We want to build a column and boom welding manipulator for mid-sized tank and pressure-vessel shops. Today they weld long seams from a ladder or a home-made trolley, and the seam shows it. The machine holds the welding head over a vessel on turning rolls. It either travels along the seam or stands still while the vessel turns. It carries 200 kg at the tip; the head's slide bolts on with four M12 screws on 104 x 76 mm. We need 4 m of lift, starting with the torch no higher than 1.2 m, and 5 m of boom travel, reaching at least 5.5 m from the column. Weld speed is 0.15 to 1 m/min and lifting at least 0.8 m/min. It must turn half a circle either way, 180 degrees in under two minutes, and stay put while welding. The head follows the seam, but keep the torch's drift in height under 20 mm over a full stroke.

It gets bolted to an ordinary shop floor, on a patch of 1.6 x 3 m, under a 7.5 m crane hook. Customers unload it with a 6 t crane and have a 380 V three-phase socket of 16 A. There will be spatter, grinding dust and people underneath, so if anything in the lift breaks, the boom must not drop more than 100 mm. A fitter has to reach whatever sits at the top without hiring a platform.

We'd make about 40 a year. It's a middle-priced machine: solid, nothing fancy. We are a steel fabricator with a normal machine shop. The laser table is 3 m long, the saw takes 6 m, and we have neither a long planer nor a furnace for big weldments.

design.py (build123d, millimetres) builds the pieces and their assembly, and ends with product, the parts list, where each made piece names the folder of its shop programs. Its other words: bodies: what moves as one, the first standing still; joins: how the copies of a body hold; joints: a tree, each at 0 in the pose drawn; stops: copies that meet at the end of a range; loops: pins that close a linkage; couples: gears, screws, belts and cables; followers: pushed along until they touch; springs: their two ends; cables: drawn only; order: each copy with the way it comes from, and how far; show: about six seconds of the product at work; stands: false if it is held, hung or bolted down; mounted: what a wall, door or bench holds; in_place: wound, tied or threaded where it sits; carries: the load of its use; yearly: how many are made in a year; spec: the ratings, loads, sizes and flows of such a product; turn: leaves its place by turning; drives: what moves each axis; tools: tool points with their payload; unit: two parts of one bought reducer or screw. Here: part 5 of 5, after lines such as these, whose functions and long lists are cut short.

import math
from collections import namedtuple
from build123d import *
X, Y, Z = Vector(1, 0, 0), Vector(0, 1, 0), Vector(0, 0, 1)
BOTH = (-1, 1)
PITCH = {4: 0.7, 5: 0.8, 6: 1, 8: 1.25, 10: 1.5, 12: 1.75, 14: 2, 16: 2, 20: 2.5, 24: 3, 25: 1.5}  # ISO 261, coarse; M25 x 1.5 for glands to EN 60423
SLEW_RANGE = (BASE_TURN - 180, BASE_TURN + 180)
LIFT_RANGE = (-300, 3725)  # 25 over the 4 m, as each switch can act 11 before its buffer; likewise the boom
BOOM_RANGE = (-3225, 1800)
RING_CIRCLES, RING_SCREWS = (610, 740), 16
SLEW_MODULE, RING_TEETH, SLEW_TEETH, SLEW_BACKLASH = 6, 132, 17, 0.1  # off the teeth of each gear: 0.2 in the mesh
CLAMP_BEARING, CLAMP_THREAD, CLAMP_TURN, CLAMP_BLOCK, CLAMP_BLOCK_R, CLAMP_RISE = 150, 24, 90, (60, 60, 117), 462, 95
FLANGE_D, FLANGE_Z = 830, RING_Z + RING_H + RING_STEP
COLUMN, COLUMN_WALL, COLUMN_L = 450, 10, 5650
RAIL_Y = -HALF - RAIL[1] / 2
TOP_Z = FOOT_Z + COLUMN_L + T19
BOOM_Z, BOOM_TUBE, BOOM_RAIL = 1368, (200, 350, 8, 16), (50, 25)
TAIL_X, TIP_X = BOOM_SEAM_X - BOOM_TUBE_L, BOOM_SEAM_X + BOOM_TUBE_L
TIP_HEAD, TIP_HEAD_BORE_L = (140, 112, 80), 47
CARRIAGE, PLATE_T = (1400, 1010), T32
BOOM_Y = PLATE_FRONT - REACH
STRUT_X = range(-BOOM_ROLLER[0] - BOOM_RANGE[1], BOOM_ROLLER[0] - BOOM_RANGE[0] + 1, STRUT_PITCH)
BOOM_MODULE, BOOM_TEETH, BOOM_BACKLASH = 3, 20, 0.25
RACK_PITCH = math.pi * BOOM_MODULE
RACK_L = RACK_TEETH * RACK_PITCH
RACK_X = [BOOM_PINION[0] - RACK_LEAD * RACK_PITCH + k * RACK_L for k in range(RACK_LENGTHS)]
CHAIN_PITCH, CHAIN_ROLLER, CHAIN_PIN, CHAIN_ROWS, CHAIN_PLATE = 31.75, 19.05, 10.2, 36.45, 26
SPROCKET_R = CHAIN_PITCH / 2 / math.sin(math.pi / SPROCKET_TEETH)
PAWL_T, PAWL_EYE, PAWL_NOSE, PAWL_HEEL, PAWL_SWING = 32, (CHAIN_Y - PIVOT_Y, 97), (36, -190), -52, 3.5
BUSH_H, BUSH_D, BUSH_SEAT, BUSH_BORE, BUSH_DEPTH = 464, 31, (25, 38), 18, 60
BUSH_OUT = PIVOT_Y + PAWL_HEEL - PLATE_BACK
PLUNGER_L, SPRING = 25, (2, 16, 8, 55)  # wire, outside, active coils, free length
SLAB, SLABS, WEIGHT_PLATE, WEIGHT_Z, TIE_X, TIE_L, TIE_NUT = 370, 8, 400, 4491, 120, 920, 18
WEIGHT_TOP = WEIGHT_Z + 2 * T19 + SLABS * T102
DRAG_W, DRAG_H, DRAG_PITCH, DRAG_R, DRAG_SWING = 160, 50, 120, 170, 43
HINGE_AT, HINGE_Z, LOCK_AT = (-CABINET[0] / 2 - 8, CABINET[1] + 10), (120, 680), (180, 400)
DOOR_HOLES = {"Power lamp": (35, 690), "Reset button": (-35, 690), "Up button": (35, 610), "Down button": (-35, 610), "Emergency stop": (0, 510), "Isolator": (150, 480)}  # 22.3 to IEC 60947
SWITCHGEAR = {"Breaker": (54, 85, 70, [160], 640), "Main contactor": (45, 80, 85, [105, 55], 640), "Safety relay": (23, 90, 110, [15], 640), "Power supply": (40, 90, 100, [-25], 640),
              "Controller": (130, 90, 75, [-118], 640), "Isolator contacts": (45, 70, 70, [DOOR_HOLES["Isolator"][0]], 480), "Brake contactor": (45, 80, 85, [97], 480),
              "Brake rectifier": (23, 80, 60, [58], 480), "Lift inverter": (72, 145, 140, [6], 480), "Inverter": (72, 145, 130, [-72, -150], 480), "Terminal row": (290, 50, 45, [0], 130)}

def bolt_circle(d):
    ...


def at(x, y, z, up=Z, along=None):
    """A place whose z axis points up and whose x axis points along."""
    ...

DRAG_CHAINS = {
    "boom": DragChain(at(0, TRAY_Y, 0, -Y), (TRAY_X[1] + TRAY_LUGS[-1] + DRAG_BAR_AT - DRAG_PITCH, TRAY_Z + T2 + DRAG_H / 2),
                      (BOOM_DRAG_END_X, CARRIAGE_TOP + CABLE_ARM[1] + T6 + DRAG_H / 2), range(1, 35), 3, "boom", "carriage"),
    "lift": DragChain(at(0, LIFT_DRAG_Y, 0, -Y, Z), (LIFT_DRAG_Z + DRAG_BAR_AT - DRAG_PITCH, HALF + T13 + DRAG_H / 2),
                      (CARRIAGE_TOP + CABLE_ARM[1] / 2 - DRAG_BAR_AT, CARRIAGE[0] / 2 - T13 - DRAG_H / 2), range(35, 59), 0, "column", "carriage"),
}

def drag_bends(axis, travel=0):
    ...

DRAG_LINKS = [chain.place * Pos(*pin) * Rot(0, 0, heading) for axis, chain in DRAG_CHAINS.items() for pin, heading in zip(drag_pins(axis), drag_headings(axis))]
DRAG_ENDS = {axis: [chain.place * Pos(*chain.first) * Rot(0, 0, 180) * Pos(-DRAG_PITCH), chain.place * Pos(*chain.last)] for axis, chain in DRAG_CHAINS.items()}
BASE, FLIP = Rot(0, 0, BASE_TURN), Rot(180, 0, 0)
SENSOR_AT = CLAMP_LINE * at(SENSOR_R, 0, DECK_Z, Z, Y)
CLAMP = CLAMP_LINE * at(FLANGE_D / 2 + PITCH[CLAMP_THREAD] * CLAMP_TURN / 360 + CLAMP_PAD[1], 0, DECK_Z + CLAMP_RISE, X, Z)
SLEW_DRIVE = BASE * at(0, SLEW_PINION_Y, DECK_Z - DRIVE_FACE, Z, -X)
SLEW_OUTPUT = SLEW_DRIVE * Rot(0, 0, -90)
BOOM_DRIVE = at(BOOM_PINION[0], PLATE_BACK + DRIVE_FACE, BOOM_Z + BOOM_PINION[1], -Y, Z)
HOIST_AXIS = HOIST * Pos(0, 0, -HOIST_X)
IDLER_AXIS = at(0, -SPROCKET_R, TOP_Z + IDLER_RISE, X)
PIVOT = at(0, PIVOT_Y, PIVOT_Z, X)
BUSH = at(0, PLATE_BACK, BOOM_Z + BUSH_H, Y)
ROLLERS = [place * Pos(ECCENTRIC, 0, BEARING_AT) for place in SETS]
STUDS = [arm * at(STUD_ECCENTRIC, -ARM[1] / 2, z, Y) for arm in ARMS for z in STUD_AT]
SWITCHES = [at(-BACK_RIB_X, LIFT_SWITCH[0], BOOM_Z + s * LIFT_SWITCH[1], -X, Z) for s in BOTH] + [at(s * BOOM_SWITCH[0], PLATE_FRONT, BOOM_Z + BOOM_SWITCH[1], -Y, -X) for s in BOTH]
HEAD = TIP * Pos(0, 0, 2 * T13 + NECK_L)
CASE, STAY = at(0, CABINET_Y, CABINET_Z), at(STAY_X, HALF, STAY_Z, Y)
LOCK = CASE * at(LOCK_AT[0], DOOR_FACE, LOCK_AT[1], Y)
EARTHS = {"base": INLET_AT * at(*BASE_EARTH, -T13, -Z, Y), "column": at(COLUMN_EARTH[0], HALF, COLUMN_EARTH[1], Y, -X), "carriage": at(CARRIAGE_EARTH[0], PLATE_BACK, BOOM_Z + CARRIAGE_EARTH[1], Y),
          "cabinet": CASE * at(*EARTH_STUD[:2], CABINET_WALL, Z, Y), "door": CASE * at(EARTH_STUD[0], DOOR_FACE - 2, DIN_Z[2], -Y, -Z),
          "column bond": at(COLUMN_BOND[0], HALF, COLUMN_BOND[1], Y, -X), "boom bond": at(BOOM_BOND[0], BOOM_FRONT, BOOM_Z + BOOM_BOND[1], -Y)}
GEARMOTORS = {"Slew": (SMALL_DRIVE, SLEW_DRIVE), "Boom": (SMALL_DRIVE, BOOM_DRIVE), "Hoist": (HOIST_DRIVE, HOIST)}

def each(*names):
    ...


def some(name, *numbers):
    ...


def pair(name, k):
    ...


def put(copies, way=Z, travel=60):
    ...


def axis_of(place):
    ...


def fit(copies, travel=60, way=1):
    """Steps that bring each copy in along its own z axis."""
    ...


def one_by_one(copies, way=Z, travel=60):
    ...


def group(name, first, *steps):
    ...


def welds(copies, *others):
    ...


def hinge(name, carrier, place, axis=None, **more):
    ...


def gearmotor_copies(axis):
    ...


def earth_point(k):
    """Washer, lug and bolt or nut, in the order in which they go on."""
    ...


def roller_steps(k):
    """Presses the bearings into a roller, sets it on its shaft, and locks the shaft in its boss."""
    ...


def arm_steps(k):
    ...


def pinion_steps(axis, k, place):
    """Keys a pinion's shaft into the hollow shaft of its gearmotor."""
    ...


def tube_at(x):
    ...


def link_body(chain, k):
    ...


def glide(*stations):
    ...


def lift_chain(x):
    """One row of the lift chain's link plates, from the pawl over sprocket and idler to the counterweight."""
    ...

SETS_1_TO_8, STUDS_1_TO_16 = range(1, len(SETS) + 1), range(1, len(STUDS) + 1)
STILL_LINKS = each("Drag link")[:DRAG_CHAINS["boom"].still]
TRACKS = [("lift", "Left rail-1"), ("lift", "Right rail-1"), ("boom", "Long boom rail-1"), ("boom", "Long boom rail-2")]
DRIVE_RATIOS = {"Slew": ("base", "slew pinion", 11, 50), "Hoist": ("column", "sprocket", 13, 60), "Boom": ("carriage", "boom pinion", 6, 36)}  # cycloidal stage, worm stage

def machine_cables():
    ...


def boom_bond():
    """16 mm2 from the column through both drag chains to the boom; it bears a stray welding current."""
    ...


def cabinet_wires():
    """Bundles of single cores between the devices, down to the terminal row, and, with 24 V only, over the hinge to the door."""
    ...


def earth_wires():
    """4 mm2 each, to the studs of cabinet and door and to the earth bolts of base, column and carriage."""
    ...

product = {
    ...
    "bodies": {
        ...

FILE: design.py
        "carriage": each("Carriage plate", "Front rib", "Switch rib", "Stop rib", "Hanger cheek", "Buffer block", "Roller boss", "Eccentric shaft", "Shaft washer", "Shaft nut", "Roller arm",
                         "Arm screw", "Roller stud", "Stud washer", "Stud nut", "Plunger bush", "Plunger spring", "Limit switch", "Switch screw", "Lower housing", "Upper housing", "Housing end", "Housing screw", "Cable arm",
                         "Arm foot", "Arm foot screw", "Chain shelf", "Junction box", "Junction screw", "Boom reducer", "Boom motor", "Boom motor cowl", "Arm cap", "Arm grommet", "Drag chain saddle", "Saddle screw",
                         "Boss web", "Stop pad", "Stop web", "Buffer", "Pawl pin", "Pawl circlip", "Pawl sensor", "Sensor nut", "Sensor gland")
        + ["Drag chain pad-2", "Drag chain foot-2", *some("Bearing inner ring", *STUDS_1_TO_16), *some("Shaft circlip", *SETS_1_TO_8),
           *some("Reducer screw", 5, 6, 7, 8), *pair("Drag chain screw", 2), "Twin gland-1", *earth_point(3)],
        "boom": each("Tail tube", "Tip tube", "Long boom rail", "Short boom rail", "Tail plate", "Tip plate", "Tip flange", "Tip screw", "Tip neck", "Tip head", "Head bolt", "Rack",
                     "Rack screw", "Boom stop", "Stop screw", "Tray lug", "Tray", "Tray screw", "Boom grommet", "Head socket", "Socket screw", "Boom strut", "Rack dowel", "Lead grommet")
        + ["Drag chain foot-3", *STILL_LINKS, *pair("Striker", 2), *some("Striker screw", 5, 6, 7, 8), *some("Striker washer", 5, 6, 7, 8), *pair("Drag chain screw", 3), *earth_point(7)],
        "clamp": each("Clamp screw", "Clamp pad", "Clamp lever", "Clamp flag"),
        # Each chain anchor and connecting link swings a few degrees on its pin; they are listed with the piece that they hang on
        "counterweight": each("Weight plate", "Weight slab", "Weight lug", "Tie rod", "Tie nut", "Tie lock nut", "Guide pad", "Pad washer", "Pad screw") + ["Chain anchor-2", "Chain link-2", "Hanger pin-2", *pair("Pin circlip", 2)],
        "pawl": ["Pawl-1", "Chain anchor-1", "Chain link-1", "Hanger pin-1", *pair("Pin circlip", 1)],
        "plunger": ["Plunger-1"],
        "slew pinion": ["Slew pinion-1", "Slew worm wheel-1", "Pinion key-1", "End washer-1", "End screw-1"],
        "boom pinion": ["Boom pinion-1", "Boom worm wheel-1", "Pinion key-2", "End washer-2", "End screw-2"],
        "sprocket": each("Hoist shaft", "Sprocket", "Hoist key", "Sprocket circlip", "Hoist worm wheel", "Flange bearing ring") + ["End washer-3", "End screw-3"],
        "idler": ["Idler-1", "Bore circlip-9", *pair("Bearing outer ring", 9)],
        **{f"{axis.lower()} worm": [f"{axis} worm-1"] for axis in GEARMOTORS},
        **{f"{axis.lower()} rotor": [f"{axis} motor rotor-1"] for axis in GEARMOTORS},
        **{f"roller {k}": [f"Roller-{k}", f"Bore circlip-{k}", *pair("Bearing outer ring", k)] for k in SETS_1_TO_8},
        **{f"stud roller {k}": [f"Stud roller-{k}"] for k in STUDS_1_TO_16},
        **{f"limit {k}": [f"Switch plunger-{k}"] for k in (1, 2, 3, 4)},
        "door": each("Cabinet door", *DOOR_HOLES, "Panel nut") + earth_point(5),
        "lock": each("Door lock", "Lock tongue"),
        **{f"link {k}": [f"Drag link-{k}"] for chain in DRAG_CHAINS.values() for k in chain.links[chain.still:]},
    },
    # All welds are gas-shielded arc welds; rails and ratchet strips are preheated.
    "joins": [
        *welds(each("Side beam"), *each("Sole", "Cross beam", "Deck", "Front end plate", "Rear end plate")),
        *welds(each("Cross beam", "Front end plate", "Rear end plate", "Ring seat", "Ring guard", "Cover post", "Clamp block"), "Deck-1"),
        *[join for k in range(12) for join in welds([f"Sole gusset-{k + 1}"], f"Sole-{k // 4 + 1}", f"Side beam-{k // 2 % 2 + 1}")],
        *welds(each("Column front", "Column back"), *each("Foot flange", "Lower column side", "Upper column side", "Lower hatch side", "Upper hatch side")),
        *[join for wall in ("column", "hatch") for join in welds([f"Lower {wall} side-1"], f"Upper {wall} side-1", "Foot flange-1")],
        *welds(each("Bearing stand", "Idler lug"), "Top plate-1"),
        *welds(["Top cleat-1"], "Column back-1"),
        *welds(each("Clamp lever", "Clamp flag"), "Clamp screw-1"),
        *welds(each("Foot gusset", "Crush post"), "Foot flange-1"),
        *[join for k, wall in enumerate(("Lower column side-1", "Column back-1", "Lower hatch side-1", "Column front-1")) for join in welds(pair("Foot gusset", k + 1), wall)],
        *welds(each("Left rail", "Right rail", "Ratchet strip", "Lift stop"), "Column front-1"),
        *welds(each("Lift stop"), "Right rail-1"),
        *welds(["Drag chain pad-1"], "Upper hatch side-1"),
        *welds(each("Guard front side"), "Guard front-1"),
        *welds(each("Guard back side"), "Guard back-1"),
        *welds(["Weight lug-1"], "Weight plate-2"),
        *welds(each("Front rib", "Switch rib", "Stop rib", "Hanger cheek", "Buffer block", "Roller boss", "Boss web", "Stop pad", "Stop web"), "Carriage plate-1"),
        *[join for k in range(4) for join in welds([f"Boss web-{k + 1}"], f"Roller boss-{k + 5}", f"Front rib-{k // 2 + 1}")],
        *welds(["Stop pad-1"], "Stop web-1"),
        *[[strut, tube_at(x), "weld"] for strut, x in zip(each("Boom strut"), STRUT_X)],
        *welds(pair("Housing end", 1), "Lower housing-1"),
        *welds(pair("Housing end", 2), "Upper housing-1"),
        *welds(["Arm cap-1", "Arm foot-1", "Chain shelf-1", "Drag chain pad-2"], "Cable arm-1"),
        *welds(each("Tip tube", "Long boom rail", "Tail plate", "Tray lug"), "Tail tube-1"),
        *welds(each("Long boom rail", "Short boom rail", "Tip plate"), "Tip tube-1"),
        *[[f"Long boom rail-{k}", f"Short boom rail-{k}", "weld"] for k in (1, 2)],
        *welds(["Tip neck-1"], "Tip flange-1"),
        *welds(each("Rung", "Hoop"), *each("Stile")),
        *welds(each("Hoop"), *each("Cage strap")),
        *[join for k in range(6) for join in welds([f"Stand off-{k + 1}"], f"Stile-{k // 3 + 1}", f"Ladder pad-{k + 1}")],
        *welds(each("Shelf cheek"), "Shelf-1"),
        *[[copy, wheel, "press"] for k, wheel in enumerate(each("Roller", "Idler")) for copy in pair("Bearing outer ring", k + 1)],
        ["Plunger bush-1", "Carriage plate-1", "press"],
        ["Clamp pad-1", "Clamp screw-1", "press"],
        *[[f"Rack dowel-{k + 1}", seat, "press"] for k, x in enumerate(RACK_X) for seat in (f"Rack-{k + 1}", tube_at(x + RACK_L / 2))],
        ["Pendant-1", "Cabinet-1", "magnet"],
        *[[clip, seat, "snap"] for clip, seat in zip(each("Bore circlip", "Shaft circlip", "Sprocket circlip"), each("Roller", "Idler", "Eccentric shaft", "Idler pin", "Idler pin", "Hoist shaft"))],
        *[[clip, pin, "snap"] for k, pin in enumerate(each("Hanger pin")) for clip in pair("Pin circlip", k + 1)],
        *[[grommet, "Column back-1", "snap"] for grommet in each("Column grommet")],
        *[[grommet, beam, "snap"] for k, beam in enumerate(each("Cross beam")) for grommet in pair("Duct grommet", k + 1)],
        *[[clip, "Pawl pin-1", "snap"] for clip in each("Pawl circlip")],
        *[[grommet, "Cable arm-1", "snap"] for grommet in each("Arm grommet")],
        *[[grommet, "Tip tube-1", "snap"] for grommet in each("Lead grommet")],
        ["Deck grommet-1", "Deck-1", "snap"],
        ["Boom grommet-1", "Tail tube-1", "snap"],
        *[[link, before, "linked"] for link, before in zip(STILL_LINKS, ["Drag chain foot-3", *STILL_LINKS])],  # pinned like the other links, but they never lift off the tray
        *[[pin, eye, "press"] for pin, eye in zip(each("Hanger pin", "Pawl pin"), [*each("Chain anchor"), "Hanger cheek-1"])],
        *[[copy, "Cabinet-1", "snap"] for copy in each(*SWITCHGEAR, "Vent", "Filter fan", "Cabinet grommet")],
    ],
    "joints": [
        {"name": "slew", "type": "hinge", "on": "base", "moves": "column", "at": [0, 0, FLANGE_Z], "axis": Z, "range": SLEW_RANGE},
        {"name": "lift", "type": "slide", "on": "column", "moves": "carriage", "at": [0, RAIL_Y, BOOM_Z], "axis": Z, "range": LIFT_RANGE},
        {"name": "boom", "type": "slide", "on": "carriage", "moves": "boom", "at": [0, BOOM_Y, BOOM_Z], "axis": X, "range": BOOM_RANGE},
        {"name": "counterweight", "type": "slide", "on": "column", "moves": "counterweight", "at": [0, 0, WEIGHT_TOP], "axis": Z, "range": [-LIFT_RANGE[1], -LIFT_RANGE[0]]},
        {"name": "clamp", "type": "screw", "on": "base", "moves": "clamp", "at": CLAMP.position, "axis": -axis_of(CLAMP), "pitch": PITCH[CLAMP_THREAD], "range": [0, CLAMP_TURN]},
        hinge("slew pinion", "base", SLEW_DRIVE),
        hinge("sprocket", "column", HOIST_AXIS),
        hinge("idler", "column", IDLER_AXIS),
        hinge("boom pinion", "carriage", BOOM_DRIVE),
        *[hinge(f"{axis.lower()} {part}", DRIVE_RATIOS[axis][0], place * at(g.centres, 0, 0, Y)) for axis, (g, place) in GEARMOTORS.items() for part in ("worm", "rotor")],
        *[hinge(f"roller {k}", "carriage", ROLLERS[k - 1]) for k in SETS_1_TO_8],
        *[hinge(f"stud roller {k}", "carriage", STUDS[k - 1]) for k in STUDS_1_TO_16],
        hinge("pawl", "carriage", PIVOT, range=[0, PAWL_SWING], holds_by="load"),  # the chain's pull holds it out of the ratchet
        {"name": "plunger", "type": "slide", "on": "carriage", "moves": "plunger", "at": BUSH.position, "axis": Y, "range": [0, 11]},
        *[{"name": f"limit {k + 1}", "type": "slide", "on": "carriage", "moves": f"limit {k + 1}", "at": place.position, "axis": place.y_axis.direction, "range": [-5, 0]} for k, place in enumerate(SWITCHES)],
        hinge("door", "column", CASE * Pos(*HINGE_AT), range=[0, 110], after={"lock": 90}, lifts_off=True),
        hinge("lock", "door", LOCK, holds_by=["Lock tongue-1", "Cabinet door-1"]),  # stops inside the bought lock end it after a quarter turn
        *[hinge(f"link {k}", link_body(chain, k - 1), DRAG_LINKS[k - 1], range=[round(-DRAG_SWING - bend, 3), round(-bend, 3)], limp=True)
          for axis, chain in DRAG_CHAINS.items() for k, bend in zip(chain.links, drag_bends(axis)) if k in chain.links[chain.still:]],
    ],
    "loops": [{"between": [f"link {chain.links[-1]}", chain.end], "at": DRAG_ENDS[axis][1].position, "axis": Y} for axis, chain in DRAG_CHAINS.items()],
    "stops": [
        *[{"joint": "lift", "at": end, "between": ["Stop pad-1", f"Lift buffer-{k + 1}"]} for k, end in enumerate(LIFT_RANGE)],
        *[{"joint": "boom", "at": end, "between": [f"Boom stop-{2 - k}", f"Buffer-{2 - k}"]} for k, end in enumerate(BOOM_RANGE)],
        {"joint": "clamp", "at": CLAMP_TURN, "between": ["Clamp pad-1", "Foot flange-1"]},
        {"joint": "pawl", "at": 0, "between": ["Pawl-1", "Plunger bush-1"]},
        {"joint": "pawl", "at": PAWL_SWING, "between": ["Pawl-1", "Ratchet strip-1"]},
        {"joint": "door", "at": 0, "between": ["Cabinet door-1", "Cabinet-1"]},
    ],

    "couples": [
        {"follows": "slew pinion", "drive": "slew", "ratio": -RING_TEETH / SLEW_TEETH, "between": ["Slew pinion-1", "Slewing gear ring-1"]},
        {"follows": "boom pinion", "drive": "boom", "ratio": -360 / (RACK_PITCH * BOOM_TEETH), "between": ["Boom pinion-1", "Rack-2"]},  # and on over the other lengths
        {"follows": "counterweight", "drive": "lift", "ratio": -1, "cable": True},
        {"follows": "sprocket", "drive": "lift", "ratio": -math.degrees(1 / SPROCKET_R), "cable": True},
        {"follows": "idler", "drive": "lift", "ratio": -math.degrees(1 / SPROCKET_R), "cable": True},
        *[{"follows": f"{axis.lower()} worm", "drive": output, "ratio": worm, "between": [f"{axis} worm-1", f"{axis} worm wheel-1"], "unit": True} for axis, (_, output, _, worm) in DRIVE_RATIOS.items()],
        *[{"follows": f"{axis.lower()} rotor", "drive": f"{axis.lower()} worm", "ratio": -stage, "between": [f"{axis} motor rotor-1", f"{axis} worm-1"], "unit": True} for axis, (_, _, stage, _) in DRIVE_RATIOS.items()],
        *[{"follows": f"roller {k}", "drive": TRACKS[(k - 1) // 2][0], "between": [f"Roller-{k}", TRACKS[(k - 1) // 2][1]], "friction": True} for k in SETS_1_TO_8],
        *[{"follows": f"stud roller {k}", "drive": TRACKS[(k - 1) // 4][0], "between": [f"Stud roller-{k}", TRACKS[(k - 1) // 4][1]], "friction": True} for k in STUDS_1_TO_16],
    ],
    "followers": [
        {"joint": "plunger", "between": ["Plunger-1", "Pawl-1"], "toward": 1},
        *[{"joint": f"limit {k}", "between": [f"Switch plunger-{k}", f"Striker-{k}"], "toward": 1} for k in (1, 2, 3, 4)],
    ],
    "springs": [{"copy": "Plunger spring-1", "from": ["carriage", BUSH.position + Y * (BUSH_OUT - BUSH_DEPTH)], "to": ["plunger", BUSH.position + Y * (BUSH_OUT - PLUNGER_L)]}],
    # Supply rails
    #   380 V three-phase 50 Hz, 16 A: inlet, W1 (5 x 2.5, with earth) over the slip ring, isolator, breaker C10, two main contactors in series, three inverters; 7.3 A together
    #   24 V DC, 2.5 A: power supply behind the breaker, for safety relay, controller, filter fan, power lamp, switches and sensors (0.8 A)
    #   safe 24 V: the same behind a contact of the safety relay, for all of the controller's relay outputs and the brake contactor's coil (0.5 A)
    #   170 V DC, 1 A: brake rectifier behind the main contactors and the brake contactor
    # Loads
    #   slew motor 1.6 A: inverter 1 (2.3 A), W2 (4 x 1.5) over the slip ring. The inverter holds it to 1.8 N m, and trips after a second at that limit
    #   hoist motor 3.7 A: lift inverter (4.1 A), W4 (7 x 1.5); it turns the same way on either phase order. The inverter holds it to 5.3 N m,
    #     which is 2070 N m at the sprocket or 24 kN, and trips after a second at that limit
    #   hoist brake 0.3 A: the lift inverter's brake relay, brake contactor, brake rectifier, two cores of W4; it sets at each stop, trip or loss of power
    #   boom motor 2 A: inverter 2 (2.3 A), W5 (4 x 1.5), junction box, W8. The inverter holds it to 1.5 N m, and trips likewise;  each motor's fan sits on its rotor
    #   inverters: two relay outputs for the direction and a 0-10 V output for the speed of each; their fault contacts are three inputs
    #   head socket: four relay outputs, the fourth 0-10 V output and an enabling contact of the safety relay, W7 (12 x 0.75)
    # Inputs (20 of 24)
    #   four limit switches: W9 to W12, junction box, W6 (12 x 0.75); each opening contact lies in its inverter's direction wire and acts without the controller
    #   two slew limits, at 180 degrees each way: the geared cams in the slip ring, W3 (7 x 0.75), wired to inverter 1 in the same way; a run past them twists no cable
    #   slew sensor: W3 over the slip ring; the slew runs only while the clamp is open
    #   pawl sensor: W14, junction box, W6; the lift lowers only while the chain is taut
    #   up and down buttons: door wires;  pendant: six inputs, and an analogue input for its speed knob, W13 (18 x 0.5);  the safety relay's signal contact
    # Emergency stop: both contacts of the buttons on door and pendant lie in the safety relay's two channels. It drops both main contactors, the inverters' torque,
    #   the safe 24 V and the head's enabling contact, and stays off until the reset button is pressed and both contactors' mirror contacts have closed
    # Earth: inlet to base, and by W1 to the terminal row; from there to cabinet, door and column, by W2 and W4 to their motors,
    #   by W5 to junction box, carriage and boom motor, by W7 to the head socket, and by the bonding lead from column to boom
    # The welding leads and the hose come with the head. Their way: the cleats, both drag chains, the cable arm's grommets, and through the boom between its membrane grommets
    "cables": [
        *[lift_chain(k * CHAIN_ROWS) for k in (-1, 0, 1)],
        *machine_cables(),
        *cabinet_wires(),
        *earth_wires(),
        boom_bond(),
    ],
    "order": [
        {"put": ["Side beam-1"]}, put(each("Cross beam"), BASE.x_axis.direction), put("Side beam-2", BASE.x_axis.direction), put("Deck-1"), put(each("Sole"), -Z),
        *fit(each("Front end plate", "Rear end plate")), put(each("Sole gusset"), Z, 250), put(each("Ring seat", "Ring guard", "Cover post", "Clamp block")),
        *fit(each("Duct grommet", "Deck grommet"), 30), *[{"put": [copy], "path": [axis_of(EARTHS["base"]) * 250, Z * -200]} for copy in earth_point(1)],
        group("clamp", "Clamp screw-1", *fit(["Clamp lever-1"]), put("Clamp flag-1", -Z), *fit(["Clamp pad-1"], 20, -1)), put("@clamp", axis_of(CLAMP), 100),
        *fit(each("Supply inlet")), put("Slew sensor-1", SENSOR_AT.x_axis.direction, 80), *fit(each("Inlet screw", "Sensor screw")),
        group("slew unit", "Drive plate-1", put(gearmotor_copies("Slew"), -Z), *fit(some("Reducer screw", 1, 2, 3, 4), 30), *pinion_steps("Slew", 1, SLEW_OUTPUT)),
        put("@slew unit", Z, 260), put(each("Drive plate washer")), put(each("Drive plate screw")),
        put(each("Slewing inner ring", "Slewing gear ring"), Z, 100), put(each("Ring screw"), Z, 80),
        group("column", "Column back-1", put(each("Lower column side", "Lower hatch side"), -Y), put(each("Upper column side", "Upper hatch side"), -Y), put("Foot flange-1", -Z), put(each("Crush post")),
              put("Column front-1", -Y), *[put(pair("Foot gusset", k + 1), way, 250) for k, way in enumerate((X, Y, -X, -Y))], *one_by_one(each("Ratchet strip"), -Y),
              put(each("Left rail", "Right rail"), -Y), put(each("Lift stop"), -Y), put("Drag chain pad-1", -X), put("Top cleat-1", Y)),
        group("counterweight", "Weight plate-2", put("Weight lug-1"), *one_by_one(each("Weight slab")[::-1], -Z), put("Weight plate-1", -Z), put(each("Tie rod"), Z, TIE_L),
              *fit(each("Tie nut")), *fit(each("Tie lock nut")), *fit(each("Guide pad")), *fit(each("Pad washer")), *fit(each("Pad screw")), put("Chain anchor-2"), put("Hanger pin-2", -X, 80), *fit(pair("Pin circlip", 2), 10)),
        put("@column", Z, 100), *[{"put": [bolt], "path": [Z * 70, Vector(p) * 0.6]} for bolt, p in zip(each("Flange bolt"), bolt_circle(RING_CIRCLES[1]))],
        put(each("Access plug", "Grease nipple"), Z, 20), put("Slew cover-1", Z, 100), put(each("Cover screw")),
        {"put": each("Slip ring hub", "Slip ring housing"), "path": [Z * 345, X * -450]}, put(each("Slip ring screw"), Z, 30),
        # The weight is craned in on to the parking bolt, which stands in its upper holes until the chain is closed through the upper hatch; it is drawn stowed
        put("Parking bolt-1", Y, COLUMN + 20), put("@counterweight", Z, TOP_Z - WEIGHT_Z + 100),
        group("top", "Top plate-1", put(each("Idler lug")), put("Bearing stand-1")), put("@top"), put(each("Top screw", "Top bolt")),
        group("idler", "Idler-1", *[put([f"Bearing inner ring-{n}", f"Bearing outer ring-{n}"], X, 70) for n in (17, 18)], put("Bore circlip-9", X, 20), *fit(each("Idler spacer"), 20)),
        put("@idler", Z, 200), put("Idler pin-1", X, 140), *fit(pair("Shaft circlip", 5), 10), put(each("Idler set screw")),
        group("hoist", "Hoist shaft-1", *fit(each("Hoist key"), 20), put("Sprocket-1", -X, 250), put("Sprocket circlip-1", -X, 140), put(gearmotor_copies("Hoist") + ["Hoist brake-1"], X, 200),
              *one_by_one(["End washer-3", "End screw-3"], X, 40)),
        put("@hoist", X, 300), put(each("Hoist bolt"), Z, 45), put(each("Flange bearing", "Flange bearing ring"), -X, 70), put(each("Bearing bolt"), -X),
        *fit(each("Lift buffer")), *fit(pair("Striker", 1), 20), *fit(some("Striker washer", 1, 2, 3, 4), 20), *fit(some("Striker screw", 1, 2, 3, 4), 45),
        group("carriage", "Carriage plate-1", *fit(each("Roller boss")), put(each("Front rib", "Buffer block"), -Y), put(each("Boss web"), -Y, 130),
              put(each("Switch rib", "Stop rib", "Hanger cheek", "Stop pad"), Y), put("Stop web-1", Y, 150),
              *[step for k in SETS_1_TO_8 for step in roller_steps(k)], *[step for k in (5, 6, 7, 8) for step in arm_steps(k)],
              *one_by_one(each("Plunger bush", "Plunger spring", "Plunger", "Pawl"), Y, 200), put("Chain anchor-1"), put(["Hanger pin-1", "Pawl pin-1"], -X, 80), *fit(pair("Pin circlip", 1) + each("Pawl circlip"), 10),
              *one_by_one(each("Pawl sensor", "Sensor nut"), -Y, 80),
              *[step for k in (1, 2, 3, 4) for step in fit([f"Limit switch-{k}", f"Switch plunger-{k}"], 40)], *fit(each("Switch screw"), 45), *fit(each("Buffer"), 40),
              put(each("Junction box", "Twin gland", "Sensor gland"), Y), put(each("Junction screw"), Y), *one_by_one(earth_point(3), Y)),
        put("@carriage", -Y, 300), *[step for k in (1, 2, 3, 4) for step in arm_steps(k)],
        {"put": each("Chain link"), "in_place": "opened"}, *fit(each("Hatch cover"), 20), *fit(each("Hatch screw"), 20),
        group("boom", "Tail tube-1", put("Tip tube-1", X), put(each("Boom strut"), Z, BOOM_TUBE[1] + 10), *[put(f"{length} boom rail-{k}", Z * s) for k, s in zip((1, 2), BOTH) for length in ("Long", "Short")],
              *fit(each("Tail plate", "Tip plate")), put(each("Tray lug"), -Y), *one_by_one(each("Rack"), Y), put(each("Rack screw"), Y), put(each("Rack dowel"), Y)),
        # The boom goes in with all eccentrics open; they are set and locked before the housings go on
        put("@boom", X, CARRIAGE[0] - TAIL_X), put(each("Boom stop") + pair("Striker", 2), Y), put(some("Striker washer", 5, 6, 7, 8), Y),
        put(each("Stop screw") + some("Striker screw", 5, 6, 7, 8), Y),
        group("boom drive", gearmotor_copies("Boom"), *pinion_steps("Boom", 2, BOOM_DRIVE)),
        put("@boom drive", Y, 100), *fit(some("Reducer screw", 5, 6, 7, 8), 30),
        *[step for k, s, side in zip((1, 2), BOTH, ("Lower", "Upper")) for step in (
            group(f"housing {k}", f"{side} housing-1", put(f"Housing end-{2 * k - 1}", X * s), put(f"Housing end-{2 * k}", X * -s)), {"put": [f"@housing {k}"], "path": [Y * -13, Z * (30 * s), Y * -300]})],
        *fit(each("Housing screw"), 25), *one_by_one(each("Tray")), put(each("Tray screw"), Z, 90), *fit(each("Boom grommet", "Lead grommet"), 20), *one_by_one(earth_point(7), -Y),
        group("tip", "Tip flange-1", put("Tip neck-1", X)), put("@tip", X), put(each("Tip screw"), X), put("Tip head-1", X), *fit(each("Head bolt")),
        put("Head socket-1", X), put(each("Socket screw"), X),
        group("cable arm", "Cable arm-1", put("Arm cap-1", -Y), put("Arm foot-1", X), put("Chain shelf-1"), put("Drag chain pad-2", X)), put("@cable arm", Z, 130), put(each("Arm foot screw"), Y),
        put(each("Arm grommet"), Z, 20), put(["Drag chain foot-3", "Drag chain saddle-1"], Z, 100), put(pair("Drag chain foot", 1), Y, 200), *fit(each("Drag chain screw", "Saddle screw"), 25),
        *[{"put": each("Drag link")[k::2], "in_place": "opened"} for k in (0, 1)],  # the side plates spring over the pins
        group("ladder", "Stile-1", put(each("Rung"), X), put("Stile-2", X), put(each("Stand off"), -Y), put(each("Ladder pad"), -Y), put(each("Hoop"), Y),
              put("Cage strap-1", -X), put("Cage strap-2", X)),
        put(each("Cable cleat", "Column grommet"), Y, 30), put(each("Cleat screw"), Y), *one_by_one(earth_point(2) + earth_point(6), Y), put("@ladder", Y), put(each("Ladder bolt"), Y, 30),
        *[step for half, way in (("Guard front", -Y), ("Guard back", Y)) for step in (
            group(half, f"{half}-1", put(f"{half} side-1", -X), put(f"{half} side-2", X)), {"put": [f"@{half}"], "path": [way * 40, Z * 500]})], put(each("Guard screw"), Z, 30),
        group("shelf", "Shelf-1", put("Shelf cheek-1", -X), put("Shelf cheek-2", X), *[put([f"P-clip band-{k}", f"P-clip liner-{k}"], -Z, 30) for k in (1, 2)],
              {"put": each("Clip washer"), "path": [X * 10, Z * -30]}, *fit(each("Clip screw"), 30)),
        put("@shelf", Y, 300), *fit(each("Shelf bolt"), 30),
        put(each("Cabinet spacer")), put("Cabinet-1"), put("Cabinet stay-1", -X, 120), *fit(each("Stay bolt"), 25), *fit(each("Stay washer"), 15), *fit(each("Cabinet screw", "Stay nut"), 25),
        *one_by_one(earth_point(4), Z, 25),
        *fit(each("Vent", "Filter fan", "Cable gland", "Earth gland", "Cabinet grommet"), 50), *fit(each("Gland nut", "Earth gland nut"), 15), put(each(*SWITCHGEAR), Y, 220),
        group("door", "Cabinet door-1", put(each(*DOOR_HOLES, "Door lock"), Y), put(each("Panel nut"), -Y), *one_by_one(earth_point(5), -Y)),
        {"put": ["@door"], "turn": {"at": (CASE * Pos(*HINGE_AT)).position, "axis": Z, "angle": 90}, "from": Z, "travel": 40}, put("Pendant-1", -X),
        put("Lock tongue-1", -Y, 25),  # it goes on while the door stands open
    ],
    "drives": [
        {"joint": "slew", "by": ["Slew motor-1", "Slew motor rotor-1"], "rated": 2500, "peak": 3700, "speed": 2},
        {"joint": "lift", "by": ["Hoist motor-1", "Hoist motor rotor-1"], "rated": 16000, "peak": 24000, "speed": 16.5, "brake": True},
        {"joint": "boom", "by": ["Boom motor-1", "Boom motor rotor-1"], "rated": 4000, "peak": 6000, "speed": 20},
    ],
    "tools": [{"on": "Tip head-1", "at": (HEAD * Pos(0, 0, TIP_HEAD[2])).position, "payload_kg": 200}],
    "carries": [{"on": ["Tip head-1"], "newtons": 1960}],
    "show": glide((0, 2200, -1200, 0, 17), (45, 2200, -1200, 0, 9), (45, 2000, -1200, CLAMP_TURN, 5), (45, 2000, 1400, CLAMP_TURN, 26), (45, 2200, 1400, 0, 5), (0, 0, 0, 0, 18)),
    "stands": False,
    "mounted": each("Sole"),  # anchored to the floor
    "spec": {"grams": 4600000, "volts": 380, "watts": 2800},
}
